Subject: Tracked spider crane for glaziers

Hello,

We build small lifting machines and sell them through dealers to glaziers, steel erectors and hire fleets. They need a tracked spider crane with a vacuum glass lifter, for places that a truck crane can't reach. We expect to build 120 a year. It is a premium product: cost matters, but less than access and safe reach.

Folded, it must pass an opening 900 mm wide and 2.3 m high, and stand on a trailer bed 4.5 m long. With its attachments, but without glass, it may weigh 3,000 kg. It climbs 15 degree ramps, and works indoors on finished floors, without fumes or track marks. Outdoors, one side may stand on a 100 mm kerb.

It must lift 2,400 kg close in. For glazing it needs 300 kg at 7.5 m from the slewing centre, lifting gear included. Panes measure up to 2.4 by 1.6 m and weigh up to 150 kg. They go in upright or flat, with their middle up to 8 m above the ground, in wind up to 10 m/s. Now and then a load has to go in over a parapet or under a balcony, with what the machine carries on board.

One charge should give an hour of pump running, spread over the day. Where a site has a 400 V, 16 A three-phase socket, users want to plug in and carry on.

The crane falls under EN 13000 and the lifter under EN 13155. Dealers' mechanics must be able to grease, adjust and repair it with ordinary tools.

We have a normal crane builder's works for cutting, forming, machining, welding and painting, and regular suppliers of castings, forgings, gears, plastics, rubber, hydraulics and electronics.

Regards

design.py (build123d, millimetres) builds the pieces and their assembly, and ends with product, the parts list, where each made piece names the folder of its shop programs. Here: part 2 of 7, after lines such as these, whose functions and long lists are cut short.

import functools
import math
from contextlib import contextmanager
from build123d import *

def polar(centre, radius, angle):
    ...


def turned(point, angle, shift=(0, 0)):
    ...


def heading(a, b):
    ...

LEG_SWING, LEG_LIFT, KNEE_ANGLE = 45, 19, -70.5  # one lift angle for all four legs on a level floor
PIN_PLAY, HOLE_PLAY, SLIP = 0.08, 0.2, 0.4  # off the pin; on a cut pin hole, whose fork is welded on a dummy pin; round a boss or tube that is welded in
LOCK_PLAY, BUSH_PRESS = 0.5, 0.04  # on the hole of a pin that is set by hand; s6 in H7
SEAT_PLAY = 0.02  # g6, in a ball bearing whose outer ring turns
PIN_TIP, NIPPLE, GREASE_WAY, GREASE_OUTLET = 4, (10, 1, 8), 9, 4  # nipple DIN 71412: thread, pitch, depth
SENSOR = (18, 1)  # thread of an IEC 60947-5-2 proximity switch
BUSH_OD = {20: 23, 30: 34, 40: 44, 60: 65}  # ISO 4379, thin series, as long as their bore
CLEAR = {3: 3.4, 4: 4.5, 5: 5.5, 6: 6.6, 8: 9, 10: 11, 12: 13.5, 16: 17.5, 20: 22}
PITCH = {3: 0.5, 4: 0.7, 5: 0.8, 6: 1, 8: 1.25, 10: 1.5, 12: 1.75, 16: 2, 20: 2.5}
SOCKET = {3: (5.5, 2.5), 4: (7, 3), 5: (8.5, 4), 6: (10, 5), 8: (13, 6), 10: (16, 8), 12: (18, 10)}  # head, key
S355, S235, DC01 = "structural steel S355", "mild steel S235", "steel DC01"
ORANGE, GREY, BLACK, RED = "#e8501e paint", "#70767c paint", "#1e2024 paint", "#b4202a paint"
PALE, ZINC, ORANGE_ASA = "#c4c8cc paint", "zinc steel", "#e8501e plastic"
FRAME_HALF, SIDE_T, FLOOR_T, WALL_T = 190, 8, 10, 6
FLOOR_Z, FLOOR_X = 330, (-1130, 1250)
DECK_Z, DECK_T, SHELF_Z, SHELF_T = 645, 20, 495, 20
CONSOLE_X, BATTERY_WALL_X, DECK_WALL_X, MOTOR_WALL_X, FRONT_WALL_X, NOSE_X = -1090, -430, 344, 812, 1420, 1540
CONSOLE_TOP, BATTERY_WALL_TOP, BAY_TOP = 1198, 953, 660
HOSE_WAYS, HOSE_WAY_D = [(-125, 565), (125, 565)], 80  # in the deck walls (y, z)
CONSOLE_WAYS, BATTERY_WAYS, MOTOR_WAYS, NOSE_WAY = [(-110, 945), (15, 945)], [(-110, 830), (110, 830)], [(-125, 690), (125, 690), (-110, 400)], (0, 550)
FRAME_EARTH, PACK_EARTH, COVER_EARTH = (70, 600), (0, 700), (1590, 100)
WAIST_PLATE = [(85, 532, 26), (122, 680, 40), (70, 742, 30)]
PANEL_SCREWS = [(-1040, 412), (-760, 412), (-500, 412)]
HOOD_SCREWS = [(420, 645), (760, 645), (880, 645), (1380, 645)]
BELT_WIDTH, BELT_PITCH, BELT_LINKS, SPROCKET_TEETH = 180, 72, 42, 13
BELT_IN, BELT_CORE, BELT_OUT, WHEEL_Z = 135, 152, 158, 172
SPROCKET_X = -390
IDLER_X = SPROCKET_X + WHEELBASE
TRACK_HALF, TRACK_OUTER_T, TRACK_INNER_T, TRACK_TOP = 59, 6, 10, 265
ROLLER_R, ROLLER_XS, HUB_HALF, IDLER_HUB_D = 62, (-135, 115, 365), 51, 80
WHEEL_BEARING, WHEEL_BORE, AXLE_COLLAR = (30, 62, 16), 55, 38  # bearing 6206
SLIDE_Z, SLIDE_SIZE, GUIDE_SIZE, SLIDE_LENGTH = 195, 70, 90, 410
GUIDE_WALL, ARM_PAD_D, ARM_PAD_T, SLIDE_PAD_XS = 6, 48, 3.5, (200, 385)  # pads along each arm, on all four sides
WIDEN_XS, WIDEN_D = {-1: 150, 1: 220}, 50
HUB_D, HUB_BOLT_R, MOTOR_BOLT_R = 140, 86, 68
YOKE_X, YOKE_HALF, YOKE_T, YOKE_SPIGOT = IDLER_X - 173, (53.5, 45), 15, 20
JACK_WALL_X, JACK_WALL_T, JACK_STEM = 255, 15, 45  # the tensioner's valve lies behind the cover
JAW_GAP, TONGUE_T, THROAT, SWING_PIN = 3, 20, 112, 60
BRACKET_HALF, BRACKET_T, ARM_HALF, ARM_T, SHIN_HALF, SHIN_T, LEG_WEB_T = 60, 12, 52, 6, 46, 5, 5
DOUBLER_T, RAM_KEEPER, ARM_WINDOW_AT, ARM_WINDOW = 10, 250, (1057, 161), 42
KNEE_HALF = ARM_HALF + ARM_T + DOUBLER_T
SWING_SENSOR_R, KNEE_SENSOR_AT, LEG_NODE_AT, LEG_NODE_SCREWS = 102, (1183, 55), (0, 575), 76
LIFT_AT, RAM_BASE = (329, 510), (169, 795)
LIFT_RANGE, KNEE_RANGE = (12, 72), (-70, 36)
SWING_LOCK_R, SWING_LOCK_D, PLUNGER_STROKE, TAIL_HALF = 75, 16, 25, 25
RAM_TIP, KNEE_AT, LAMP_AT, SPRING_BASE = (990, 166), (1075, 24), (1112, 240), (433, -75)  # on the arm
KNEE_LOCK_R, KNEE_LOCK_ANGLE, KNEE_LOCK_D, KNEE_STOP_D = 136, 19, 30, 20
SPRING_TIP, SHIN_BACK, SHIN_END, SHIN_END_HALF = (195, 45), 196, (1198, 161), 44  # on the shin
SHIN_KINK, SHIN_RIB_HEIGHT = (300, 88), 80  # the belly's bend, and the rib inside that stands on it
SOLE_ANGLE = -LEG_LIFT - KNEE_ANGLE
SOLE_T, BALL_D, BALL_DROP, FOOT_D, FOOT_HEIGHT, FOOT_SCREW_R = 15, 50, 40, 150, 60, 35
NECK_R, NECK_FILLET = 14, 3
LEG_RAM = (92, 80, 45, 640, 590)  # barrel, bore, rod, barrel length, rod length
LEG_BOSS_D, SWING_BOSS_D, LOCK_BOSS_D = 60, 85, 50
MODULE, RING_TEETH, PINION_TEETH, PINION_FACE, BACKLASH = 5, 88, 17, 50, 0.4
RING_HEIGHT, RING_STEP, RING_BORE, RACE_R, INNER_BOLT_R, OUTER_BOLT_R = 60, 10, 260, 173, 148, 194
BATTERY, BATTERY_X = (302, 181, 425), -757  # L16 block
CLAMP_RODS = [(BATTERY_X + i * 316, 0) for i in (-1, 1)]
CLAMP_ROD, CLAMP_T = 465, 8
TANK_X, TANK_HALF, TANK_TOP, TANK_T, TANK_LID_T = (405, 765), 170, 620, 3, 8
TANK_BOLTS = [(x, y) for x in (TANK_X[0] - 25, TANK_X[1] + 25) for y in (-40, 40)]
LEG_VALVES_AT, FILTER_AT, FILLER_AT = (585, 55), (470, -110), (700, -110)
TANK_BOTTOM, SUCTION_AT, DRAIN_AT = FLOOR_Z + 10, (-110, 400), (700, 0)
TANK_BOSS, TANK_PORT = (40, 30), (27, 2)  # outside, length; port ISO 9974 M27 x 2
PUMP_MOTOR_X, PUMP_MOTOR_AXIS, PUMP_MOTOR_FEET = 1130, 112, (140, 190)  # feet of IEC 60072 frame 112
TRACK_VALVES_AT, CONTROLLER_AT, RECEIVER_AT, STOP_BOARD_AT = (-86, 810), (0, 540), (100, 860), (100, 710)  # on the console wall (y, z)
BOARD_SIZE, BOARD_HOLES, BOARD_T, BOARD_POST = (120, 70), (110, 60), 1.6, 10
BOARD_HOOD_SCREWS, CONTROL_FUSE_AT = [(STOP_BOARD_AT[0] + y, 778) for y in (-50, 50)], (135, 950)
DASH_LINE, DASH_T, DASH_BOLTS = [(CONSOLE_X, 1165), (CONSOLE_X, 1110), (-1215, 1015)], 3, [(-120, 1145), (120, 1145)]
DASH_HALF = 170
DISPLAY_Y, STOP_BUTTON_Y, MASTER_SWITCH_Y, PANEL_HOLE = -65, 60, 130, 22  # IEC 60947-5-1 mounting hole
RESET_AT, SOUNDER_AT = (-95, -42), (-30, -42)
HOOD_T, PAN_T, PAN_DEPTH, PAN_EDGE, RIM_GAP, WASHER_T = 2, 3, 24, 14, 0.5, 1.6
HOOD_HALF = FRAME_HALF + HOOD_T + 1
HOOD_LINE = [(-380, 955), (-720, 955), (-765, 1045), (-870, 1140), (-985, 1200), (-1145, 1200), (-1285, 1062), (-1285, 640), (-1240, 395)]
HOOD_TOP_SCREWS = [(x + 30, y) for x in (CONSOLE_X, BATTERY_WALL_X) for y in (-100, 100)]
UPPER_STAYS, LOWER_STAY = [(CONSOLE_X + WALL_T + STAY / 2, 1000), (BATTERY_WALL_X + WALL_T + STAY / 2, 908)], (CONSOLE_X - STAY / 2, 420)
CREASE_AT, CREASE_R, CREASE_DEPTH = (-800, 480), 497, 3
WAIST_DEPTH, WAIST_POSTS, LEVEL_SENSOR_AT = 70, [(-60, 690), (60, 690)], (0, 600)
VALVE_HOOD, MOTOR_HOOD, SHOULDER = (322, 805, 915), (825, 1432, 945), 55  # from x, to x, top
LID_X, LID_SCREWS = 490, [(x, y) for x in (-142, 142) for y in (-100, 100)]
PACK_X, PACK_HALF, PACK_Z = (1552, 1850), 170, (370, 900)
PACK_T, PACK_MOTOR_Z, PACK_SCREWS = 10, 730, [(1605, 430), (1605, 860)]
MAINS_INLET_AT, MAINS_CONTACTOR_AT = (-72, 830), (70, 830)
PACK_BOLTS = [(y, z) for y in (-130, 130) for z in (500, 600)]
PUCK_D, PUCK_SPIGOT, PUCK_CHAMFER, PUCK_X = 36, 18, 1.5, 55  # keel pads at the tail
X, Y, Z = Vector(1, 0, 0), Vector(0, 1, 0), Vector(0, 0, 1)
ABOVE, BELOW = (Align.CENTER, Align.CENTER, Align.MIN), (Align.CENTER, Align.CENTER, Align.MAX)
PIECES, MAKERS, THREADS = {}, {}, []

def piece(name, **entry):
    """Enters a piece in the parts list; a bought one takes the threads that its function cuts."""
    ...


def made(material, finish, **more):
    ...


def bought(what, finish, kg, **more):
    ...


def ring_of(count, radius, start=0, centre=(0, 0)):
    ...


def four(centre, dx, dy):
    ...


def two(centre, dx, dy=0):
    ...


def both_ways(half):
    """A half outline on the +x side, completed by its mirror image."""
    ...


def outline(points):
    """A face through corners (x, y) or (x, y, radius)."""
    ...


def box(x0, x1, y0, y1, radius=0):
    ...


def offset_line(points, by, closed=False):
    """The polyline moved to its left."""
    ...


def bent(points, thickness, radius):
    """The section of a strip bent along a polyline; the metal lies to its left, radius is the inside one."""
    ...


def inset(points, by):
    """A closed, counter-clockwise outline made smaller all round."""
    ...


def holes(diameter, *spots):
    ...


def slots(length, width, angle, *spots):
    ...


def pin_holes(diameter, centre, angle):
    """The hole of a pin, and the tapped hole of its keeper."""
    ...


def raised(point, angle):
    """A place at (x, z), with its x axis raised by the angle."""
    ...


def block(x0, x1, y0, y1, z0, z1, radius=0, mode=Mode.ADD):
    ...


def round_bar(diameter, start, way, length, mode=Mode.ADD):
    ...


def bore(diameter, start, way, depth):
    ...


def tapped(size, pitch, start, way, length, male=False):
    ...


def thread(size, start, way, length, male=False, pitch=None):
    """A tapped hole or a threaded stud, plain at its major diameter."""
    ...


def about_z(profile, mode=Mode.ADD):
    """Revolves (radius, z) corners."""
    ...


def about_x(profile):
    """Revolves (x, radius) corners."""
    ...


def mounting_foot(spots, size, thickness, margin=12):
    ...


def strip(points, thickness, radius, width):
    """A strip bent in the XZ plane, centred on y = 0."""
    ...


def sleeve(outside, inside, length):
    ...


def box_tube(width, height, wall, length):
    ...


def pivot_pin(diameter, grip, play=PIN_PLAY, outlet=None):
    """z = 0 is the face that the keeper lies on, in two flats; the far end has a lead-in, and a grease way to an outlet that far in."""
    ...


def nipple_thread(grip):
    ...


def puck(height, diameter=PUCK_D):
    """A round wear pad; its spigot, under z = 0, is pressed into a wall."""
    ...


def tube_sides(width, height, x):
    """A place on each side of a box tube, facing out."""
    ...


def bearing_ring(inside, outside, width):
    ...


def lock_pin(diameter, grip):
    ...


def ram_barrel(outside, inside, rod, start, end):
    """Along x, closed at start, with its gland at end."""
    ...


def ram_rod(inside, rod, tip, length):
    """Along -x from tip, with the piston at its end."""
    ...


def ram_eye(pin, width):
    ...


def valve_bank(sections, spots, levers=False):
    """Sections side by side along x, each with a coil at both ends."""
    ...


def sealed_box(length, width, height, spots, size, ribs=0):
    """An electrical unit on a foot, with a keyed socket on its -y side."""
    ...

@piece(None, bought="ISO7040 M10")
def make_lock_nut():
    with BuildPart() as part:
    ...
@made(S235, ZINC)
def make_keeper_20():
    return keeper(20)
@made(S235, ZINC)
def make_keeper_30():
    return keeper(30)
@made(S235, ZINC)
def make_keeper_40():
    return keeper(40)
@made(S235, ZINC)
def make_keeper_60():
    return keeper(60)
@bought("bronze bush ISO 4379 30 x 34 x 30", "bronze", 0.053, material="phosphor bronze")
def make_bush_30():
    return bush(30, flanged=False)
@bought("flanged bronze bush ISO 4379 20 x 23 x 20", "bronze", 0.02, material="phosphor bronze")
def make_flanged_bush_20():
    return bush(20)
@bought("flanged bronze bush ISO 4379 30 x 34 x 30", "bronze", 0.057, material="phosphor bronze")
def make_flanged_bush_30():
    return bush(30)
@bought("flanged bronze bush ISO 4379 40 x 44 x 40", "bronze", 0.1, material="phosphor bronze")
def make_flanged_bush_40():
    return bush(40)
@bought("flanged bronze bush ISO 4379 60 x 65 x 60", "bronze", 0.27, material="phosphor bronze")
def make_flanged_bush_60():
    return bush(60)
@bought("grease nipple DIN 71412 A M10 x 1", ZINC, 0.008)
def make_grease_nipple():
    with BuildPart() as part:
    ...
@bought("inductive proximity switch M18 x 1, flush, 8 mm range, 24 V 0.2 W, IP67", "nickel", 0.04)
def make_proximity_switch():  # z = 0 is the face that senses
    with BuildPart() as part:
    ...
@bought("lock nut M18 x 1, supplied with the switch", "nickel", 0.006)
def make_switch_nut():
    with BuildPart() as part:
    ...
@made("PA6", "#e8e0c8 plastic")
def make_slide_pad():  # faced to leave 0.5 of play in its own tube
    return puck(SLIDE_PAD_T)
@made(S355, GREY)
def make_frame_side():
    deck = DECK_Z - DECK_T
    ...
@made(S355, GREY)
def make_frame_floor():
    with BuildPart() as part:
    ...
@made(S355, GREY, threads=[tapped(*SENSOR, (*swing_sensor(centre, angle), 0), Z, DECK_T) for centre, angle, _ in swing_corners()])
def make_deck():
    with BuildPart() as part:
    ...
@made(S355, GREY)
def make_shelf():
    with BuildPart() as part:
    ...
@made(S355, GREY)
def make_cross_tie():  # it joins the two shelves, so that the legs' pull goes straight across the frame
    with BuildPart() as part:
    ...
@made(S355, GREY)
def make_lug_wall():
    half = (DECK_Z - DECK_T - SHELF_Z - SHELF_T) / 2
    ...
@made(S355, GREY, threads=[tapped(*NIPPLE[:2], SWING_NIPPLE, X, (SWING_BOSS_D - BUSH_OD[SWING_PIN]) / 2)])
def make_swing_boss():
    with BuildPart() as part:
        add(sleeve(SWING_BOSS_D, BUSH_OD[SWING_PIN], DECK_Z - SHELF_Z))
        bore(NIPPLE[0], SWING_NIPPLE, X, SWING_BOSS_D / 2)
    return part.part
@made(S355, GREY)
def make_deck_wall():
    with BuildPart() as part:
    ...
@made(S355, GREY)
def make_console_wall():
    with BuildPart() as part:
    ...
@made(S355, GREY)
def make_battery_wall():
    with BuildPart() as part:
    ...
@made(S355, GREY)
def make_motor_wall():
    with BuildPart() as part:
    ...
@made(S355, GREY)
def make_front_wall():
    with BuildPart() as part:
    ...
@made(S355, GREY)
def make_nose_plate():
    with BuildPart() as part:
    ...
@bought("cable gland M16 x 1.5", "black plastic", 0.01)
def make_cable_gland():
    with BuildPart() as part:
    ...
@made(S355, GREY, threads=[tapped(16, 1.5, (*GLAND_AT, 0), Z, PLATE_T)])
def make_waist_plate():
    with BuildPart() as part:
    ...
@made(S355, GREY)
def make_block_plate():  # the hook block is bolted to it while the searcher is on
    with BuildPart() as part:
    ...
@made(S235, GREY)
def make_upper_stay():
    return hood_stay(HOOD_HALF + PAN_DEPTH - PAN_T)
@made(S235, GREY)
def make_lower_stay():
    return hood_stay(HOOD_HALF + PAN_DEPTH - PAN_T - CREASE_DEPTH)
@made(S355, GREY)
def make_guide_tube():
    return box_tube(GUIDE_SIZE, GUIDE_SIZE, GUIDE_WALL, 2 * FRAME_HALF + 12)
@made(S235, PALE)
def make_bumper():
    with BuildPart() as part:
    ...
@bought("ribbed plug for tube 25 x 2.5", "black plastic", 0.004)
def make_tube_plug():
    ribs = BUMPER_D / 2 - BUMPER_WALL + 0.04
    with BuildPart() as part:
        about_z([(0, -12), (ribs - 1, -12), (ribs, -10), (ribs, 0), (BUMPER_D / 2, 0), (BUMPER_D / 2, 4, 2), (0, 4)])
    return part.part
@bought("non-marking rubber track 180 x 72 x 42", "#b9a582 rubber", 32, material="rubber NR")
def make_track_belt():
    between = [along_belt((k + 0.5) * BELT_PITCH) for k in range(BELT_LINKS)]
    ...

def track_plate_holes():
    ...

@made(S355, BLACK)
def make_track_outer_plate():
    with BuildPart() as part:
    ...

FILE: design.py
@made(S355, BLACK)
def make_track_inner_plate():
    with BuildPart() as part:
        with BuildSketch():
            add(outline([(SPROCKET_X - 98, 72, 95), (IDLER_X - 40, 72, 40), (IDLER_X + 60, 140, 30), (IDLER_X + 60, 215, 30), (IDLER_X - 10, TRACK_TOP, 30), (SPROCKET_X - 98, TRACK_TOP, 95)]))
            track_plate_holes()
            holes(100 + SLIP, (SPROCKET_X, WHEEL_Z))
            holes(CLEAR[10], *ring_of(6, MOTOR_BOLT_R, 0, (SPROCKET_X, WHEEL_Z)))
            holes(CLEAR[12], *[(x, SLIDE_Z) for x in WIDEN_XS.values()])
        extrude(amount=TRACK_INNER_T)
    return part.part


@made(S355, BLACK)
def make_track_roof():
    with BuildPart() as part:
        extrude(box(SPROCKET_X + 170, IDLER_X - 160, -TRACK_HALF, TRACK_HALF), amount=TRACK_OUTER_T)
    return part.part


@made(S355, BLACK)
def make_jack_wall():
    with BuildPart() as part:
        with BuildSketch():
            add(box(-TRACK_HALF, TRACK_HALF, WHEEL_Z - 40, TRACK_TOP - 8 - TRACK_OUTER_T))
            holes(CLEAR[16], (0, WHEEL_Z))
        extrude(amount=JACK_WALL_T)
    return part.part


@made(S355, BLACK)
def make_slide_arm():
    with BuildPart() as part:
        add(box_tube(SLIDE_SIZE, SLIDE_SIZE, 5, SLIDE_LENGTH))
        with Locations(*[place for x in SLIDE_PAD_XS for place in tube_sides(SLIDE_SIZE, SLIDE_SIZE, x)]):
            Cylinder(PUCK_SPIGOT / 2, 5, align=BELOW, mode=Mode.SUBTRACT)
    return part.part


@made("PA6", "#e8e0c8 plastic")
def make_slide_arm_pad():  # faced to leave 0.5 of play in its own tube
    return puck(ARM_PAD_T, ARM_PAD_D)


@made(S355, BLACK)
def make_yoke_jaw():  # it pushes the idler's axle
    with BuildPart() as part:
        with BuildSketch():
            add(box(YOKE_X, IDLER_X + 30, WHEEL_Z - YOKE_HALF[1], WHEEL_Z + YOKE_HALF[1], 4))
            slots(80 + AXLE_COLLAR + SLIP, AXLE_COLLAR + SLIP, 0, (IDLER_X + 40, WHEEL_Z))
        extrude(amount=LEG_WEB_T)
    return part.part


@made(S355, BLACK)
def make_yoke_back():
    with BuildPart() as part:
        with BuildSketch():
            add(box(-YOKE_HALF[0], YOKE_HALF[0], WHEEL_Z - YOKE_HALF[1], WHEEL_Z + YOKE_HALF[1]))
            holes(YOKE_SPIGOT + SLIP, (0, WHEEL_Z))
        extrude(amount=YOKE_T)
    return part.part


@bought("grease cylinder 50 x 40 for a rubber track, M16 stem", BLACK, 3.2)
def make_track_tensioner():
    tip = YOKE_X - JACK_WALL_X
    with BuildPart() as part:
        about_x([(0, 0), (0, 30), (160, 30), (160, 25), (tip, 25), (tip, YOKE_SPIGOT / 2), (tip + 11, YOKE_SPIGOT / 2), (tip + 12, YOKE_SPIGOT / 2 - 1), (tip + 12, 0)])
        thread(16, (0, 0, 0), -X, JACK_STEM, male=True)
        thread(NIPPLE[0], (-JACK_STEM, 0, 0), X, 10, pitch=NIPPLE[1])
    return part.part


@bought("track grease valve M10 x 1 with side nipple, which lets the grease out when it is slackened", ZINC, 0.04)
def make_tension_valve():
    with BuildPart() as part:
        with BuildSketch():
            RegularPolygon(7, 6, major_radius=False)
        extrude(amount=28)
        round_bar(6.5, (0, 0, 20), Y, 20)
        thread(NIPPLE[0], (0, 0, 0), -Z, NIPPLE[2], male=True, pitch=NIPPLE[1])
    return part.part


@made(S355, BLACK)
def make_sprocket():
    tooth = [(BELT_IN - 6, -16), (BELT_CORE - 0.1, -7, 4), (BELT_CORE - 0.1, 7, 4), (BELT_IN - 6, 16)]
    with BuildPart() as part:
        with BuildSketch():
            Circle(BELT_IN)
            with PolarLocations(0, SPROCKET_TEETH, 90):
                add(outline(tooth))
            holes(HUB_D + SLIP, (0, 0))
            holes(CLEAR[10], *ring_of(6, HUB_BOLT_R))
        extrude(amount=20)
    return part.part


BEARING_SHOULDER = HUB_HALF - WHEEL_BEARING[2]


def wheel_hub(outside):
    """Revolves the outside's (radius, z) corners, up to the top face, about a bore with a bearing seat at each end."""
    seat = WHEEL_BEARING[1] / 2 - 0.01
    half = [(WHEEL_BORE / 2, BEARING_SHOULDER), (seat, BEARING_SHOULDER), (seat, HUB_HALF - 0.6), (seat + 0.6, HUB_HALF), *outside[::-1]]
    with BuildPart() as part:
        about_z([*half, *[(r, -z) for r, z in reversed(half)]])
    return part.part


@made("steel C45", BLACK)
def make_track_roller():
    return wheel_hub([(38, 32), (ROLLER_R, 32), (ROLLER_R, HUB_HALF - 2), (ROLLER_R - 2, HUB_HALF)])


@made(S355, BLACK)
def make_idler_wheel():
    with BuildPart() as part:
        with BuildSketch():
            Circle(BELT_CORE)
            holes(IDLER_HUB_D + SLIP, (0, 0))
            holes(64, *ring_of(5, 90))
        extrude(amount=20)
    return part.part


@made(S355, BLACK)
def make_idler_hub():
    return wheel_hub([(IDLER_HUB_D / 2, HUB_HALF - 1), (IDLER_HUB_D / 2 - 1, HUB_HALF)])


@made("steel C45", ZINC)
def make_wheel_axle():
    r = (WHEEL_BEARING[0] - SEAT_PLAY) / 2
    half = [(AXLE_COLLAR / 2, BEARING_SHOULDER), (r, BEARING_SHOULDER), (r, TRACK_HALF - 1), (r - 1, TRACK_HALF), (0, TRACK_HALF)]
    with BuildPart() as part:
        about_z([*half, *[(r, -z) for r, z in reversed(half)]])
        for side in (-1, 1):
            bore(12, (0, 0, side * TRACK_HALF), Z * -side, 26)
            bore(10.2, (0, 0, side * TRACK_HALF), Z * -side, 32)
    return part.part


@made(S235, ZINC)
def make_axle_spacer():
    return sleeve(AXLE_COLLAR, 30.3, TRACK_HALF - HUB_HALF - 0.2)


WHEEL_BALLS = "ball bearing 6206 2RS, 30 x 62 x 16, sealed and greased for life"


@bought(WHEEL_BALLS, "steel", 0.07)
def make_wheel_inner_ring():
    return bearing_ring(WHEEL_BEARING[0], 42, WHEEL_BEARING[2])


@bought(WHEEL_BALLS, "steel", 0.13)
def make_wheel_outer_ring():
    return bearing_ring(42.1, *WHEEL_BEARING[1:])


@made(DC01, GREY)
def make_track_cover():
    with BuildPart() as part:
        with BuildSketch():
            SlotOverall(186, 82)
            holes(CLEAR[6], *two((0, 0), 156))
        extrude(amount=HOOD_T)
    return part.part


TRACK_MOTOR = "hydraulic track drive: orbital motor 100 cc, planetary gearbox 6:1 and spring-applied brake, 1,400 N m, 1,600 at 200 bar"


@bought(TRACK_MOTOR, BLACK, 12)
def make_track_motor():  # z = 0 in the middle of the belt, +z inward
    with BuildPart() as part:
        about_z([(0, -70), (45, -70), (45, 32), (80, 32), (80, TRACK_HALF), (50, TRACK_HALF), (50, 92), (46, 96), (0, 96)])
        for p in ring_of(6, MOTOR_BOLT_R):
            thread(10, (*p, TRACK_HALF), -Z, 22)
    return part.part


@bought(TRACK_MOTOR, BLACK, 9)
def make_track_hub():
    with BuildPart() as part:
        about_z([(0, -84), (HUB_D / 2 - 8, -84), (HUB_D / 2, -76), (HUB_D / 2, 10), (100, 10), (100, 26), (70, 26), (70, 31.5), (45.05, 31.5), (45.05, -70.5), (0, -70.5)])
        for p in ring_of(6, HUB_BOLT_R):
            thread(10, (*p, 10), Z, 16)
        for p in two((0, 0), 70):
            round_bar(18, (*p, -84), -Z, 3)
    return part.part


WIDEN_RAM = "hydraulic cylinder 40 / 25 x 150, front flange, with holding valve"


@bought(WIDEN_RAM, BLACK, 3)
def make_widening_barrel():  # x = 0 on the frame's side
    with BuildPart() as part:
        ram_barrel(WIDEN_D, 40, 25, -258, 8)
        extrude(Plane.YZ * box(-28, 28, -54, 54, 12), amount=8)
        bore(25.1, (0, 0, 0), X, 8)
        for z in (-42, 42):
            bore(CLEAR[8], (0, 0, z), X, 8)
    return part.part


@bought(WIDEN_RAM, "chrome", 1.4)
def make_widening_rod():
    with BuildPart() as part:
        ram_rod(40, 25, 0, 264)
        thread(12, (0, 0, 0), -X, 28)
    return part.part


# ================================================================ legs
def ram_span(base, tip, pivot, angles):
    return sorted(math.dist(base, turned(tip, a, pivot)) for a in angles)


LEG_RAM_SPAN = ram_span(RAM_BASE, RAM_TIP, LIFT_AT, LIFT_RANGE)
JAWS = (SHELF_Z - JAW_GAP, DECK_Z + JAW_GAP)


@made(S355, ORANGE)
def make_bracket_side():
    low, high = JAWS
    with BuildPart() as part:
        with BuildSketch():
            add(outline([(20, low - TONGUE_T - 10, 8), (384, 450, 54), (384, 540, 45), (205, 655, 110), (200, 760, 60), (222, 830, 25), (165, 862, 30), (104, 815, 40), (62, 718, 30), (5, 700, 10),
                         (5, high), (THROAT, high, 8), (THROAT, low, 8), (20, low)]))
            pin_holes(30, LIFT_AT, 165)
            pin_holes(30, RAM_BASE, 235)
            holes(9, (85, 690), (115, 690))  # for hose ties
        extrude(amount=BRACKET_T)
    return part.part


@made(S355, ORANGE, threads=[tapped(24, 2, (-SWING_LOCK_R, 0, 0), Z, TONGUE_T)])
def make_upper_tongue():
    tail = -SWING_SENSOR_R - 14
    with BuildPart() as part:
        with BuildSketch():
            add(outline([(tail, -TAIL_HALF, 24), (-52, -TAIL_HALF, 6), (-22, -BRACKET_HALF, 20), (150, -BRACKET_HALF), (150, BRACKET_HALF), (-22, BRACKET_HALF, 20), (-52, TAIL_HALF, 6), (tail, TAIL_HALF, 24)]))
            pin_holes(SWING_PIN, (0, 0), 0)
            holes(24, (-SWING_LOCK_R, 0))
        extrude(amount=TONGUE_T)
    return part.part


@made(S355, ORANGE)
def make_lower_tongue():
    with BuildPart() as part:
        with BuildSketch():
            edge = [(-85, -75, 70), (17, -75, 8), (17, -BRACKET_HALF), (262, -BRACKET_HALF)]
            add(outline([*edge, *[(x, -y, *radius) for x, y, *radius in reversed(edge)]]))
            holes(SWING_PIN + HOLE_PLAY, (0, 0))
        extrude(amount=TONGUE_T)
    return part.part


@made(S355, ORANGE)
def make_bracket_web():
    with BuildPart() as part:
        with BuildSketch():
            add(box(-BRACKET_HALF, BRACKET_HALF, *JAWS))
            holes(6, *two(LEG_NODE_AT, LEG_NODE_SCREWS))
        extrude(amount=BRACKET_T)
    return part.part


KNEE_HOLES = [polar(KNEE_AT, KNEE_LOCK_R, KNEE_ANGLE + KNEE_LOCK_ANGLE + a) for a in (0, KNEE_RANGE[1])]
KNEE_KEEPER = KNEE_ANGLE + KNEE_LOCK_ANGLE + KNEE_RANGE[1] / 2


@made(S355, ORANGE, threads=[tapped(*SENSOR, (*KNEE_SENSOR_AT, 0), Z, ARM_T)])
def make_arm_side():
    with BuildPart() as part:
        with BuildSketch():
            add(outline([(-45, -45, 44), (960, -45, 200), (1160, -122, 40), (1222, -90, 30), (1250, -5, 30), (1220, 45, 30), (1170, 264, 25), (1120, 294, 25), (935, 232, 20), (885, 90, 100), (215, 90, 200), (-45, 37, 38)]))
            holes(LEG_BOSS_D + SLIP, (0, 0))
            holes(30 + HOLE_PLAY, RAM_TIP, KNEE_AT)
            holes(KNEE_LOCK_D + LOCK_PLAY, *KNEE_HOLES)
            with Locations(ARM_WINDOW_AT):
                RectangleRounded(ARM_WINDOW, ARM_WINDOW, 8, mode=Mode.SUBTRACT)
            holes(12, LAMP_AT)
            holes(SENSOR[0], KNEE_SENSOR_AT)
            holes(9, *[(x, 62) for x in range(260, 900, 155)])  # for hose ties
        extrude(amount=ARM_T)
    return part.part


def laid_out(corners, angle, origin):
    """Corners (x, y, radius), turned about their origin and moved there."""
    return outline([(*turned((x, y), angle, origin), radius) for x, y, radius in corners])


@made(S355, ORANGE)
def make_ram_doubler():
    with BuildPart() as part:
        with BuildSketch():
            add(laid_out([(-36, -36, 35), (14, -36, 35), (59, -12, 12), (59, 12, 12), (14, 36, 35), (-36, 36, 35)], RAM_KEEPER, RAM_TIP))
            pin_holes(30, RAM_TIP, RAM_KEEPER)
        extrude(amount=DOUBLER_T)
    return part.part


@made(S355, ORANGE)
def make_knee_doubler():
    with BuildPart() as part:
        with BuildSketch():
            add(laid_out([(-155, 0, 38), (158, -79, 29), (158, 79, 29)], KNEE_KEEPER, KNEE_AT))
            pin_holes(30, KNEE_AT, KNEE_KEEPER)
            holes(KNEE_LOCK_D + LOCK_PLAY, *KNEE_HOLES)
        extrude(amount=DOUBLER_T)
    return part.part


@made(S355, ORANGE)
def make_arm_back():
    return strip([(45, 42), (215, 77), (850, 77)], LEG_WEB_T, 10, 2 * ARM_HALF)


@made(S355, ORANGE)
def make_arm_belly():
    with BuildPart() as part:
        extrude(box(45, 900, -ARM_HALF, ARM_HALF), amount=LEG_WEB_T)
    return part.part


@made(S355, "#34383c paint")
def make_knee_cap():
    with BuildPart() as part:
        extrude(Plane.XZ * bent([(1173, 205), (1160, 262), (1122, 284), (1040, 257)], LEG_WEB_T, 10), amount=ARM_HALF, both=True)
    return part.part


@made(S355, ORANGE)
def make_spring_lug():
    with BuildPart() as part:
        with BuildSketch():
            add(outline(both_ways([(13, -13, 11), (22, -37 - SPRING_BASE[1])])))
            holes(8, (0, 0))
        extrude(amount=LEG_WEB_T)
    return part.part


@made(S355, ORANGE)
def make_arm_boss():
    return sleeve(LEG_BOSS_D, BUSH_OD[30], 2 * BRACKET_HALF - 1)


@made(S355, ORANGE)
def make_knee_boss():
    return sleeve(LEG_BOSS_D, BUSH_OD[30], 2 * ARM_HALF - 1)


@made(S355, ORANGE)
def make_lock_boss():
    return sleeve(LOCK_BOSS_D, KNEE_LOCK_D + LOCK_PLAY, 2 * ARM_HALF - 1)


LOCK_BOSS_AT = polar((0, 0), KNEE_LOCK_R, KNEE_LOCK_ANGLE)
SHIN_HEEL, SHIN_TOE = (polar(SHIN_END, side * SHIN_END_HALF, SOLE_ANGLE) for side in (-1, 1))
SHIN_BELLY = [(222, 29), SHIN_KINK, (SHIN_HEEL[0] - 1, SHIN_HEEL[1] + 2)]
SHIN_KNEE = [(-30, 165, 25), (-44, -44, 42), (40, -44, 60), (215, 20, 30)]


def knee_stops():
    """The bars in the arm that the shin's edges meet, folded and stretched."""
    for (start, end), along, angle in zip((SHIN_KNEE[2:], SHIN_KNEE[:2]), (37, 62), KNEE_RANGE):
        way = heading(start, end)
        yield angle, turned(polar(polar(start, along, way), KNEE_STOP_D / 2 + 0.05, way - 90), KNEE_ANGLE + angle, KNEE_AT)


@made(S235, ORANGE)
def make_knee_stop():
    with BuildPart() as part:
        Cylinder(KNEE_STOP_D / 2, 2 * ARM_HALF)
    return part.part


@made(S355, ORANGE)
def make_shin_side():
    with BuildPart() as part:
        with BuildSketch():
            add(outline([*SHIN_KNEE, (300, 86, 150), SHIN_HEEL, SHIN_TOE, (100, SHIN_BACK, 60)]))
            holes(LEG_BOSS_D + SLIP, (0, 0))
            holes(LOCK_BOSS_D + SLIP, LOCK_BOSS_AT)
            holes(KNEE_LOCK_D + LOCK_PLAY, turned(LOCK_BOSS_AT, -KNEE_RANGE[0]))
            holes(8, SPRING_TIP)
        extrude(amount=SHIN_T)
    return part.part


@made(S355, ORANGE)
def make_shin_back():
    return strip([(30, 172), (100, SHIN_BACK - 7), (SHIN_TOE[0] - 12, SHIN_BACK - 7)], LEG_WEB_T, 10, 2 * SHIN_HALF)


@made(S355, ORANGE)
def make_shin_belly():
    return strip(SHIN_BELLY, LEG_WEB_T, 10, 2 * SHIN_HALF)


@made(S355, ORANGE)
def make_shin_rib():  # it keeps the belly's bend from being pulled straight
    with BuildPart() as part:
        extrude(box(-SHIN_HALF, SHIN_HALF, 0, SHIN_RIB_HEIGHT), amount=DOUBLER_T)
    return part.part


@made(S355, ORANGE, threads=[tapped(20, PITCH[20], (0, 0, 0), Z, SOLE_T)])
def make_shin_sole():
    with BuildPart() as part:
        with BuildSketch():
            RectangleRounded(2 * SHIN_END_HALF + 8, 2 * (SHIN_HALF + SHIN_T) + 6, 5)
            holes(20, (0, 0))
        extrude(amount=SOLE_T)
    return part.part


@made("steel C45", ZINC, threads=[tapped(20, PITCH[20], (0, 0, BALL_DROP + 6), Z, 14, male=True)])
def make_ball_stud():
    r, collar = BALL_D / 2 - 0.1, BALL_DROP - 6
    with BuildPart() as part:
        with BuildSketch(Plane.XZ) as section:
            with BuildLine():
                neck, flat = (NECK_R, math.sqrt(r * r - NECK_R ** 2)), (6, -math.sqrt(r * r - 6 ** 2))
                ThreePointArc(flat, (r, 0), neck)
                Polyline(neck, (NECK_R, collar), (r, collar), (r, BALL_DROP), (8, BALL_DROP), (8, BALL_DROP + 6), (10, BALL_DROP + 6), (10, BALL_DROP + 18), (8, BALL_DROP + 20), (0, BALL_DROP + 20), (0, flat[1]), flat)
            make_face()
            fillet([v for v in section.vertices() if abs(v.X - NECK_R) < 0.01], NECK_FILLET)
        revolve(axis=Axis.Z)
        bore(6.5, (0, -25, collar - 7), Y, 50)  # for a tommy bar
    return part.part


FOOT_TOP = 11


@made("PA6", "black plastic")
def make_foot():  # the ball's centre is the origin; it bears in a round seat over a grease well
    r = BALL_D / 2
    with BuildPart() as part:
        about_z([(0, -FOOT_HEIGHT), (FOOT_D / 2, -FOOT_HEIGHT), (FOOT_D / 2, 12 - FOOT_HEIGHT), (45, -14), (45, FOOT_TOP), (0, FOOT_TOP)])
        about_z([(0, FOOT_TOP), (r, FOOT_TOP), (r, -r, r), (0, -r)], Mode.SUBTRACT)
        bore(20, (0, 0, 0), -Z, 34)
        for p in ring_of(3, FOOT_SCREW_R):
            bore(6, (*p, FOOT_TOP), -Z, 18)
            bore(5, (*p, FOOT_TOP), -Z, 22)
    return part.part


@made(S235, ZINC)
def make_foot_ring():
    with BuildPart() as part:
        with BuildSketch():
            Circle(45)
            holes(45.5, (0, 0))
            slots(90, 2 * NECK_R + 2, 0, (-45, 0))  # it slides on over the stud's neck
            holes(CLEAR[6], *ring_of(3, FOOT_SCREW_R))
        extrude(amount=4)
    return part.part


@made("alloy steel 42CrMo4", ZINC)
def make_swing_pin():
    return pivot_pin(SWING_PIN, JAWS[1] - JAWS[0] + 2 * TONGUE_T)


@made("alloy steel 42CrMo4", ZINC, threads=nipple_thread(2 * (BRACKET_HALF + BRACKET_T)))
def make_bracket_pin():
    return pivot_pin(30, 2 * (BRACKET_HALF + BRACKET_T), outlet=BRACKET_HALF + BRACKET_T)


@made("alloy steel 42CrMo4", ZINC, threads=nipple_thread(2 * KNEE_HALF))
def make_knee_pin():
    return pivot_pin(30, 2 * KNEE_HALF, outlet=KNEE_HALF)


@bought("CAN input and output node for one leg: four inputs and a lamp, 24 V 1 W, IP67", "black plastic", 0.15)
def make_leg_node():
    return sealed_box(56, 60, 34, two((0, 0), LEG_NODE_SCREWS), 6)


PLUNGER = "indexing plunger 16, M24 x 2, stroke 25, with return spring and a switch that closes when the pin is home"


@bought(PLUNGER, ZINC, 0.2)
def make_plunger_body():
    r = SWING_LOCK_D / 2
    with BuildPart() as part:
        with BuildSketch():
            RegularPolygon(16, 6, major_radius=False)
        extrude(amount=12)
        Cylinder(14, 40, align=ABOVE)
        thread(24, (0, 0, 0), -Z, TONGUE_T, male=True, pitch=2)
        bore(2 * r, (0, 0, -TONGUE_T), Z, 60)
        bore(21, (0, 0, 0), Z, PLUNGER_STROKE + 6)
    return part.part


@bought(PLUNGER, "blackened steel", 0.2)
def make_plunger_pin():
    r, tip = (SWING_LOCK_D - PIN_PLAY) / 2, -TONGUE_T - JAW_GAP - DECK_T
    with BuildPart() as part:
        about_z([(0, tip), (r - 2, tip), (r, tip + 3), (r, 0), (10.4, 0), (10.4, 6), (r, 6), (r, 44), (12, 44), (18, 52), (18, 62, 5), (0, 62)])
    return part.part


@bought("ball lock pin 30 x 140", ZINC, 0.9)
def make_knee_lock_pin():
    return lock_pin(KNEE_LOCK_D, 2 * KNEE_HALF + 4)


OUTRIGGER_RAM = "hydraulic cylinder 80 / 45 x 330, rated 350 bar, with holding valve and a pressure transducer for the load on the foot"
GUARD_Z, GUARD_SCREWS = 50, two((-8, 0), 0, 36)


@bought(OUTRIGGER_RAM, BLACK, 13)
def make_leg_barrel():
    outside, inside, rod, length, _ = LEG_RAM
    with BuildPart() as part:
        ram_barrel(outside, inside, rod, 34, length)
        block(0, 40, -30, 30, -24, 24)
        block(150, 240, -28, 28, -outside / 2 - 38, -inside / 2 - 2, 4)
        ram_eye(30, 2 * BRACKET_HALF - 1)
    return part.part


@bought(OUTRIGGER_RAM, "chrome", 9)
def make_leg_rod():
    _, inside, rod, _, length = LEG_RAM
    with BuildPart() as part:
        ram_rod(inside, rod, -10, length)
        block(-22, 6, -28, 28, 0, GUARD_Z)
        ram_eye(30, 2 * ARM_HALF - 1)
        for p in GUARD_SCREWS:
            thread(6, (*p, GUARD_Z), -Z, 16)
    return part.part


@made(DC01, "#cdc6b4 paint")
def make_rod_guard():
    with BuildPart() as part:
        extrude(Plane.YZ.offset(8) * bent([(38, -12), (38, HOOD_T), (-38, HOOD_T), (-38, -12)], HOOD_T, 2), amount=560, dir=-X)
        for p in GUARD_SCREWS:
            bore(CLEAR[6], (*p, 0), Z, HOOD_T)
    return part.part


SPRING_END, SPRING_TUBE, SPRING_EYE = turned(SPRING_TIP, KNEE_ANGLE, KNEE_AT), 440, 12


@bought("gas spring 10 / 22, 550 N, 870 long, stroke 400, with eyes", BLACK, 0.65)
def make_gas_spring():
    length = math.dist(SPRING_BASE, SPRING_END)
    with BuildPart() as part:
        about_x([(6, 0), (6, 4), (28, 4), (32, 11), (SPRING_TUBE, 11), (SPRING_TUBE, 5), (length - 6, 5), (length - 6, 0)])
        for x in (0, length):
            round_bar(20, (x, 0.1 - SPRING_EYE / 2, 0), Y, SPRING_EYE - 0.2)
            bore(10.1, (x, -SPRING_EYE / 2, 0), Y, SPRING_EYE)
    return part.part


@bought("shoulder screw ISO 7379 10 x 12, M8", "blackened steel", 0.02)
def make_shoulder_screw():
    with BuildPart() as part:
        about_z([(0, 0), (5, 0), (5, SPRING_EYE), (8, SPRING_EYE), (8, SPRING_EYE + 7), (0, SPRING_EYE + 7)])
        thread(8, (0, 0, 0), -Z, 13, male=True)
    return part.part


@bought("amber LED marker lamp 24 V 1 W, hollow M12 stud", "#f0a020 plastic", 0.05)
def make_leg_lamp():
    with BuildPart() as part:
        about_z([(0, 0), (30, 0), (30, 10, 7), (0, 10)])
        thread(12, (0, 0, 0), -Z, ARM_T, male=True)
    return part.part


# ================================================================ power, valves and electrics: inside
@bought("traction battery L16, 6 V 420 Ah", "#30343a plastic", 55)
def make_battery():
    length, width, height = BATTERY
    with BuildPart() as part:
        block(-length / 2, length / 2, -width / 2, width / 2, 0, height, 10)
        for x in (-110, 110):
            round_bar(18, (x, 45, height), Z, 18)
        for x in (-60, 0, 60):
            round_bar(30, (x, 0, height), Z, 10)
    return part.part


@bought("battery terminal clamp with 250 A fuse and cover", "#b01818 plastic", 0.25)
def make_battery_fuse():
    with BuildPart() as part:
        block(-60, 16, -15, 15, 0, 22, 4)
        bore(18, (0, 0, 0), Z, 18)
    return part.part


@made(S235, ZINC)
def make_battery_clamp():
    with BuildPart() as part:
        with BuildSketch():
            RectangleRounded(CLAMP_RODS[1][0] - CLAMP_RODS[0][0] + 20, 70, 8)
            holes(CLEAR[8], *[(x - BATTERY_X, y) for x, y in CLAMP_RODS])
        extrude(amount=CLAMP_T)
    return part.part


@made(S355, GREY)
def make_battery_stop():
    with BuildPart() as part:
        extrude(box(-150, 150, 0, 30), amount=WALL_T)
    return part.part


@piece(None, bought=f"ROD M8x{CLAMP_ROD}")
def make_clamp_rod():
    with BuildPart() as part:
        Cylinder(4, CLAMP_ROD, align=BELOW)
    return part.part


@made(S235, GREY)
def make_tank_shell():
    with BuildPart() as part:
        extrude(Plane.YZ * bent([(-TANK_HALF, TANK_TOP), (-TANK_HALF, TANK_BOTTOM), (TANK_HALF, TANK_BOTTOM), (TANK_HALF, TANK_TOP)], TANK_T, 4), amount=TANK_X[1] - TANK_X[0], dir=X)
        bore(TANK_BOSS[0] + SLIP, (DRAIN_AT[0] - TANK_X[0], DRAIN_AT[1], TANK_BOTTOM), Z, TANK_T)
    return part.part


def tank_end(port):
    with BuildPart() as part:
        extrude(Plane.XZ * bent([(0, TANK_TOP), (0, FLOOR_Z), (38, FLOOR_Z)], TANK_T, 4), amount=TANK_HALF + 5, both=True)
        for _, y in TANK_BOLTS[:2]:
            bore(CLEAR[8], (TANK_BOLTS[-1][0] - TANK_X[1], y, FLOOR_Z), Z, TANK_T)
        if port:
            bore(TANK_BOSS[0] + SLIP, (0, *SUCTION_AT), X, TANK_T)
    return part.part


@made(S235, GREY)
def make_tank_rear_end():
    return tank_end(False)

@made(S235, GREY)
def make_tank_front_end():
    return tank_end(True)


@made(S235, GREY, threads=[tapped(*TANK_PORT, (0, 0, 0), Z, TANK_BOSS[1])])
def make_suction_boss():  # a second one, in the tank's bottom, drains it
    with BuildPart() as part:
        Cylinder(TANK_BOSS[0] / 2, TANK_BOSS[1], align=ABOVE)
        Hole(TANK_PORT[0] / 2)
    return part.part


def port_fitting():
    with BuildSketch() as hexagon:
        RegularPolygon(16, 6, major_radius=False)
    extrude(hexagon.sketch, amount=10)
    thread(TANK_PORT[0], (0, 0, 0), -Z, 16, male=True, pitch=TANK_PORT[1])


@bought("hose tail for DN25, M27 x 2 with ED seal, and its clamp", ZINC, 0.14)
def make_hose_tail():
    with BuildPart() as part:
        port_fitting()
        about_z([(0, 10), (12.5, 10), (12.5, 32), (13.2, 32), (12, 40), (0, 40)])
        Hole(10)
    return part.part


@bought("magnetic drain plug M27 x 2 with ED seal", ZINC, 0.12)
def make_drain_plug():
    with BuildPart() as part:
        port_fitting()
    return part.part


@made(S235, GREY, threads=[tapped(20, 1.5, (*FILLER_AT, 0), Z, TANK_LID_T)])
def make_tank_lid():
    with BuildPart() as part:
        with BuildSketch():
            add(box(TANK_X[0] - 9, TANK_X[1] + 9, -TANK_HALF - 6, TANK_HALF + 6, 6))
            holes(8, *two(LEG_VALVES_AT, 284), *two(FILTER_AT, 96))
            holes(62, FILTER_AT)
            holes(20, FILLER_AT)
        extrude(amount=TANK_LID_T)
    return part.part


@bought("return line filter 10 micron, 60 l/min, tank top, with flange O-ring", "aluminium", 0.9)
def make_return_filter():
    with BuildPart() as part:
        mounting_foot(two((0, 0), 96), 8, 8)
        about_z([(0, -150), (30, -150, 8), (30, 0), (38, 0), (38, 55, 8), (0, 55)])
        for way in (Y, Vector(*polar((0, 0), 1, 40))):
            round_bar(26, (0, 0, 32), way, 48)
    return part.part


@bought("filler breather M20 x 1.5, with sealing ring and dipstick", "black plastic", 0.1)
def make_filler_cap():
    with BuildPart() as part:
        about_z([(0, 0), (16, 0), (16, 15), (32, 15), (32, 48, 8), (0, 48)])
        thread(20, (0, 0, 0), -Z, 8, male=True, pitch=1.5)
        round_bar(5, (0, 0, 0), -Z, 150)
    return part.part


@bought("solenoid valve bank, 6 sections, 24 V 1.2 A coils: legs, track width, dump", "#3a3e44 paint", 12)
def make_leg_valves():
    return valve_bank(6, two((0, 0), 284))


@bought("proportional valve bank, 3 sections with levers, 24 V 1.2 A coils: tracks, selector", "#3a3e44 paint", 7)
def make_track_valves():
    return valve_bank(3, two((0, 0), 170), levers=True)


@bought("proportional valve bank, 5 sections, CAN, 24 V 1.2 A coils: slew, luff, telescopes, winch, jib", "#24272b paint", 11)
def make_crane_valves():
    return valve_bank(5, two((0, 0), 246))


def foot_motor(diameter, back, front):
    """Along x on four feet, with its pump flange at x = back."""
    mounting_foot(four((0, 0), *PUMP_MOTOR_FEET), 10, 10)
    block(-PUMP_MOTOR_FEET[0] / 2, PUMP_MOTOR_FEET[0] / 2, -45, 45, 10, 40)
    round_bar(diameter, (back, 0, PUMP_MOTOR_AXIS), X, front - back - 25)
    round_bar(diameter - 30, (front - 25, 0, PUMP_MOTOR_AXIS), X, 25)
    block(-30, 60, -40, 40, PUMP_MOTOR_AXIS, PUMP_MOTOR_AXIS + diameter / 2 + 28, 6)
    bore(36.6, (back, 0, PUMP_MOTOR_AXIS), X, 6)  # European group 2 pump flange
    bore(17.1, (back, 0, PUMP_MOTOR_AXIS), X, 40)
    for y, z in four((0, PUMP_MOTOR_AXIS), 71.5, 96):
        thread(8, (back, y, z), X, 20)


PUMP_FACE = -130


@bought("DC pump motor 24 V 4 kW, 2,400 rpm", BLACK, 32)
def make_pump_motor():
    with BuildPart() as part:
        foot_motor(170, PUMP_FACE, 170)
    return part.part


@bought("three-phase pump motor 400 V 4 kW, 1,450 rpm, with thermal cut-out and earth stud", "#4a5a70 paint", 26)
def make_mains_motor():
    with BuildPart() as part:
        foot_motor(170, PUMP_FACE, 150)
    return part.part


@bought("tandem gear pump, group 2, 5.5 + 7 cc, with check valves, 65 bar unloader and 200 bar relief valve", "aluminium", 5.5)
def make_gear_pump():
    with BuildPart() as part:
        mounting_foot(four((0, 0), 71.5, 96), 8, 14, 9)
        block(-42, 42, -38, 38, 14, 150, 22)
        round_bar(36.5, (0, 0, 0), -Z, 5)
        round_bar(17, (0, 0, 0), -Z, 38)
        round_bar(30, (-54, 0, 55), X, 108)
    return part.part


@bought("safety controller with load moment limiter, two safe outputs with read-back and a reset input, CAN, 24 V 15 W, IP67", "aluminium", 1.8)
def make_controller():
    return sealed_box(200, 140, 50, two((0, 0), 230), 6, 9)


@bought("radio receiver with two stop contacts, CAN, 24 V 3 W, IP66", "#d8b020 plastic", 0.5)
def make_radio_receiver():
    return sealed_box(85, 100, 45, two((0, 0), 110), 6)


@bought("pump motor controller 24 V 300 A", "aluminium", 3)
def make_motor_controller():
    return sealed_box(190, 130, 70, two((0, 0), 220), 6, 10)


@bought("main contactor 24 V 300 A", "black plastic", 1)
def make_contactor():
    return sealed_box(75, 70, 80, two((0, 0), 100), 6)


@bought("battery charger 24 V 50 A with output fuse and earth terminal", "aluminium", 5)
def make_charger():
    return sealed_box(250, 170, 85, two((0, 0), 280), 6, 14)


@bought("mains inlet CEE 400 V 16 A with motor protection switch, undervoltage release and earth terminal, IP54", "#9aa0a6 plastic", 1.2)
def make_mains_inlet():  # IEC 60309, five poles; the coupler comes from above
    with BuildPart() as part:
        add(sealed_box(95, 120, 90, two((0, 0), 120), 6))
        round_bar(62, (0, 60, 50), Y, 45)
        bore(56.5, (0, 105, 50), -Y, 37)
        round_bar(36, (-47.5, 20, 55), -X, 16)
    return part.part


@bought("three-pole contactor 400 V 12 A AC-3, 24 V 0.25 A coil, in an IP65 box", "#9aa0a6 plastic", 0.8)
def make_mains_contactor():
    return sealed_box(80, 120, 90, two((0, 0), 104), 6)


@bought("sealed fuse holder with 20 A blade fuse", "black plastic", 0.05)
def make_control_fuse():
    return sealed_box(40, 36, 30, two((0, 0), 64), 6)


@made(DC01, GREY)
def make_board_hood():  # it keeps rain off the stop board
    z = BOARD_HOOD_SCREWS[0][1]
    with BuildPart() as part:
        add(strip([(-62, z - 110), (-62, z - 28), (0, z - 18), (0, z + 12)], HOOD_T, 2, BOARD_SIZE[0] + 20))
        for y, _ in BOARD_HOOD_SCREWS:
            bore(CLEAR[6], (0, y - STOP_BOARD_AT[0], z), -X, HOOD_T)
    return part.part


@bought("two-axis inclinometer, CAN, 24 V 1 W, IP67", "black plastic", 0.2)
def make_inclinometer():
    return sealed_box(64, 50, 32, two((0, 0), 90), 6)


@bought("colour display 4.3 inch, CAN, 24 V 5 W, IP65", "black plastic", 0.6)
def make_display():
    with BuildPart() as part:
        block(-75, 75, -48, 48, 0, 24, 10)
        block(-52, 52, -32, 32, 23, 24, 3, Mode.SUBTRACT)
        round_bar(20, (0, 0, 0), -Z, 20)
        for p in two((0, 0), 110):
            thread(6, (*p, 0), Z, 12)
    return part.part


def panel_device(head):
    with BuildPart() as part:
        about_z([(0, 0), *head])
        thread(PANEL_HOLE, (0, 0, 0), -Z, 26, male=True, pitch=1.5)
    return part.part


@bought("emergency stop button, two break contacts, 24 V 3 A", "#c01818 plastic", 0.08)
def make_stop_button():
    return panel_device([(15, 0), (15, 10), (10, 10), (10, 18), (20, 18), (20, 30, 8), (0, 30)])


@bought("push button with guard ring, one make contact, 24 V 3 A, IP67", "#2860b0 plastic", 0.03)
def make_push_button():
    return panel_device([(15, 0), (15, 12), (12, 12), (12, 8), (0, 8)])


@bought("panel sounder for a hole of 22, 100 dB, 24 V 30 mA, IP67", "black plastic", 0.03)
def make_sounder():  # the limiter's warning, broken from 90 % of the load and steady from 100 %, and the radio's horn
    return panel_device([(15, 0), (15, 16, 2), (4, 16), (4, 13), (0, 13)])


@bought("battery master switch 24 V 300 A", "black plastic", 0.25)
def make_master_switch():
    return panel_device([(20, 0), (20, 8), (12, 12), (12, 28, 3), (0, 28)])


@bought("panel nut M22 x 1.5", "black plastic", 0.005)
def make_panel_nut():
    with BuildPart() as part:
        with BuildSketch():
            RegularPolygon(13.5, 6, major_radius=False)
        extrude(amount=6)
        thread(PANEL_HOLE, (0, 0, 0), Z, 6, pitch=1.5)
    return part.part


def spacer(size, length):
    name = f"Spacer M{size}x{length}"
    if name not in PIECES:
        @piece(name, bought=f"hexagon spacer, male-female, M{size} x {length}", finish=ZINC, grams=max(round(size * size * length / 60), 1))
        def make_spacer():
            with BuildPart() as part:
                with BuildSketch():
                    RegularPolygon(SOCKET[size][0] / 2, 6, major_radius=False)
                extrude(amount=length)
                thread(size, (0, 0, length), -Z, min(2.5 * size, length - 2))
                thread(size, (0, 0, 0), -Z, max(size, 5), male=True)
            return part.part
    return name


def bare_board():
    with BuildPart() as part:
        with BuildSketch():
            Rectangle(*BOARD_SIZE)
            holes(3.2, *four((0, 0), *BOARD_HOLES))
        extrude(amount=BOARD_T)
    return part.part


@made("FR4", "green")
def make_stop_board():
    return bare_board()


@made("FR4", "green")
def make_vacuum_board():
    return bare_board()


# ================================================================ hoods
DASH_SLOPE = heading(DASH_LINE[2], DASH_LINE[1])
DASH = raised(polar(DASH_LINE[2], 72, DASH_SLOPE), DASH_SLOPE) * Pos(0, 0, DASH_T) * Rot(0, 0, -90)


@made(DC01, BLACK)
def make_dash():
    with BuildPart() as part:
        extrude(Plane.XZ * bent(DASH_LINE[::-1], DASH_T, 4), amount=DASH_HALF, both=True)
        for y, z in DASH_BOLTS:
            bore(CLEAR[6], (CONSOLE_X, y, z), -X, DASH_T)
        for size, spots in ((PANEL_HOLE + 0.5, [(-y, 0) for y in (DISPLAY_Y, STOP_BUTTON_Y, MASTER_SWITCH_Y)] + [RESET_AT, SOUNDER_AT]), (CLEAR[6], two((-DISPLAY_Y, 0), 110))):
            with Locations(*[DASH * Pos(*p) for p in spots]):
                Cylinder(size / 2, DASH_T, align=BELOW, mode=Mode.SUBTRACT)
    return part.part


@made(DC01, ORANGE)
def make_rear_hood():
    with BuildPart() as part:
        extrude(Plane.XZ * bent(HOOD_LINE, HOOD_T, 20), amount=HOOD_HALF, both=True)
        with Locations(raised(HOOD_LINE[5], heading(HOOD_LINE[6], HOOD_LINE[5]))):
            with Locations((-12, 0, 0)):
                Box(190, 2 * DASH_HALF - 10, 100, align=(Align.MAX, Align.CENTER, Align.CENTER), mode=Mode.SUBTRACT)
        block(-1300, -1260, 5 - DASH_HALF, DASH_HALF - 5, 1025, 1080, mode=Mode.SUBTRACT)
        extrude(Plane.YZ.offset(-1300) * box(-150, -30, 725, 905, 8), amount=30, dir=X, mode=Mode.SUBTRACT)
        with Locations(raised(HOOD_LINE[-1], heading(HOOD_LINE[-1], HOOD_LINE[-2]))):
            Box(100, 150, 10, mode=Mode.SUBTRACT)
        for x, y in HOOD_TOP_SCREWS:
            bore(CLEAR[6], (x, y, BATTERY_WALL_TOP), Z, 300)
    return part.part


HOOD_SIDE = [(*HOOD_LINE[-1], 22), (-1068, 365, 22), (-1068, 850, 40), (HOOD_LINE[0][0], 862, 22), *[(*p, 22 - 2 * (k == 1)) for k, p in enumerate(HOOD_LINE[:-1])]]


def pan_body(points, depth, edge, less=0, draft=4):
    """The outside of a formed pan that is open at z = 0, or with less its inside."""
    with BuildPart() as part:
        extrude(outline(inset(points, less)), amount=depth - less, taper=draft)
        fillet(part.edges().group_by(Axis.Z)[-1], edge - less)
    return part.part


def hood_side_body(less):
    with BuildPart() as part:
        add(pan_body(HOOD_SIDE, PAN_DEPTH, PAN_EDGE, less))
        with Locations((*CREASE_AT, PAN_DEPTH - less - CREASE_DEPTH)):
            Cone(CREASE_R + 0.1 * less, CREASE_R + 0.1 * less + 50, 10, align=ABOVE, mode=Mode.SUBTRACT)
    return part.part


def formed(outside, inside, screws):
    with BuildPart() as part:
        add(outside)
        add(inside, mode=Mode.SUBTRACT)
        split(bisect_by=Plane.XY.offset(RIM_GAP))
        for p in screws:
            bore(CLEAR[6], (*p, 0), Z, 100)
    return part.part


def other_hand(shape):
    with BuildPart() as part:
        add(shape)
        mirror(about=Plane.YZ, mode=Mode.REPLACE)
    return part.part


@bought("wide washer ISO 7093 M6", ZINC, 0.003, material=S235)
def make_cover_washer():
    with BuildPart() as part:
        Cylinder(9, WASHER_T, align=ABOVE)
        Hole(3.2)
    return part.part


@made("ASA", ORANGE_ASA)
def make_right_hood_side():
    return formed(hood_side_body(0), hood_side_body(PAN_T), [*UPPER_STAYS, LOWER_STAY])


@made("ASA", ORANGE_ASA)
def make_left_hood_side():
    return other_hand(make_right_hood_side())


def waist_cover_body(less):
    return pan_body(both_ways(WAIST_PLATE), WAIST_DEPTH, 12, less)


@made("ASA", "#70767c plastic")
def make_waist_cover():
    return formed(waist_cover_body(0), waist_cover_body(PAN_T), WAIST_POSTS)


@made(DC01, "#8a909c paint")
def make_battery_panel():
    with BuildPart() as part:
        with BuildSketch():
            add(box(-1078, -440, 398, 875, 8))
            holes(CLEAR[6], *PANEL_SCREWS)
        extrude(amount=HOOD_T)
    return part.part


def arch(top, bottom, half):
    return [(half, bottom), (half, top - SHOULDER), (half - SHOULDER, top), (SHOULDER - half, top), (-half, top - SHOULDER), (-half, bottom)]


def front_hood(start, end, top):
    extrude(Plane.YZ.offset(start) * bent(arch(top, BAY_TOP - 30, FRAME_HALF + HOOD_T), HOOD_T, 20), amount=end - start, dir=X)
    for x, z in HOOD_SCREWS:
        if start < x < end:
            bore(CLEAR[6], (x, -200, z), Y, 400)


CLINCH_D = 6.4


@piece(None, bought="CLINCH M5")
def make_clinch_nut():
    with BuildPart() as part:
        about_z([(2.5, -0.9), (CLINCH_D / 2, -0.9), (CLINCH_D / 2, 0), (4.35, 0), (4.35, 2), (2.5, 2)])
    return part.part


@made(DC01, ORANGE)
def make_valve_hood():
    with BuildPart() as part:
        front_hood(*VALVE_HOOD)
        extrude(Plane.XZ * outline([(300, 600), (392, 600), (392, 690, 20), (345, 790, 30), (300, 790)]), amount=200, both=True, mode=Mode.SUBTRACT)
        for x, y in LID_SCREWS:
            bore(CLINCH_D, (LID_X + x, y, VALVE_HOOD[2]), -Z, HOOD_T)
    return part.part


@made(DC01, ORANGE)
def make_motor_hood():
    with BuildPart() as part:
        front_hood(*MOTOR_HOOD)
    return part.part


@made(DC01, ORANGE)
def make_hood_end():
    with BuildPart() as part:
        inside = offset_line(arch(MOTOR_HOOD[2], 850, FRAME_HALF + HOOD_T), HOOD_T)
        extrude(outline([(y, z, 20 * bool(bend)) for y, z, bend in inside]), amount=HOOD_T)
    return part.part


@made(DC01, PALE)
def make_hood_lid():
    with BuildPart() as part:
        extrude(Plane.XZ * bent([(-156, 0), (-126, 0), (-100, 42), (100, 42), (126, 0), (156, 0)], HOOD_T, 3), amount=128, both=True)
        for p in LID_SCREWS:
            bore(CLEAR[5], (*p, 0), Z, HOOD_T)
    return part.part


PACK_LINE = [(PACK_X[0], PACK_Z[0] - 10), (1620, PACK_Z[0] - 10), (PACK_X[1], 490), (PACK_X[1], PACK_Z[1] - 40), (PACK_X[1] - 60, PACK_Z[1] + 10), (PACK_X[0], PACK_Z[1] + 10)]


@made(S355, GREY)
def make_pack_back():
    with BuildPart() as part:
        extrude(Plane.XY.offset(PACK_Z[0]) * bent([(75, PACK_HALF), (0, PACK_HALF), (0, -PACK_HALF), (75, -PACK_HALF)], PACK_T, 2 * PACK_T), amount=PACK_Z[1] - PACK_Z[0], dir=Z)
        for y, z in (*PACK_BOLTS, *four((0, PACK_MOTOR_Z), *PUMP_MOTOR_FEET[::-1])):
            bore(10, (0, y, z), X, PACK_T)
        bore(HOSE_WAY_D, (0, *NOSE_WAY), X, PACK_T)
        for y, z in (*two(MAINS_INLET_AT, 120), *two(MAINS_CONTACTOR_AT, 104), PACK_EARTH):
            bore(6, (0, y, z), X, PACK_T)
        for x, z in PACK_SCREWS:
            bore(6, (x - PACK_X[0], -PACK_HALF, z), Y, 2 * PACK_HALF)
    return part.part


@made(DC01, ORANGE)
def make_pack_side():
    with BuildPart() as part:
        with BuildSketch():
            add(outline([(*p, 22 * (0 < k < 5)) for k, p in enumerate(PACK_LINE)]))
            slots(90, 14, 0, *[(1700, z) for z in range(460, 700, 40)])
            holes(CLEAR[6], *PACK_SCREWS)
        extrude(amount=HOOD_T)
    return part.part


@made(DC01, ORANGE)
def make_pack_wrap():
    with BuildPart() as part:
        add(strip(PACK_LINE, HOOD_T, 20, 2 * PACK_HALF))
        bore(CLEAR[6], (*COVER_EARTH, PACK_LINE[0][1]), Z, HOOD_T)
    return part.part


# ================================================================ slew and column
def gear_outline(teeth, first):
    """Involute teeth, 20 degrees; the first one points along that angle."""
    pitch = MODULE * teeth / 2
    base, root, tip = pitch * math.cos(math.radians(20)), pitch - 1.25 * MODULE, pitch + MODULE
    involute = lambda r: math.sqrt((r / base) ** 2 - 1) - math.acos(base / r)
    half = lambda r: math.degrees((math.pi * MODULE - BACKLASH) / 4 / pitch + involute(pitch) - involute(max(r, base)))
    start = max(root, base)
    runs = [[polar((0, 0), r, half(r)) for r in (tip, (start + tip) / 2, start)]]
    if root < base:  # under the base circle the hob leaves a straight flank and a fillet
        radius, width = 0.38 * MODULE, runs[0][-1][1]
        centre = math.sqrt((root + radius) ** 2 - (width + radius) ** 2), width + radius
        runs += [[runs[0][-1], (centre[0], width)], [polar(centre, radius, a) for a in (270, 230, 180 + heading((0, 0), centre))]]
    flip = lambda p: (p[0], -p[1])
    foot = runs[-1][-1]
    runs += [[flip(p) for p in run] for run in runs] + [[flip(runs[0][0]), (tip, 0), runs[0][0]], [foot, polar((0, 0), root, 180 / teeth), turned(flip(foot), 360 / teeth)]]
    return Face(Wire([(Edge.make_line if len(run) == 2 else Edge.make_three_point_arc)(*[turned(p, first + 360 * k / teeth) for p in run]) for k in range(teeth) for run in runs]))


SLEWING_RING = "four-point ball slewing ring 260 x 450 x 70, sealed, 88 outside teeth module 5"


def ball_race(clearance):
    with Locations((0, 0, (RING_HEIGHT + RING_STEP) / 2)):
        Torus(RACE_R, 11 + clearance, mode=Mode.SUBTRACT if clearance else Mode.ADD)
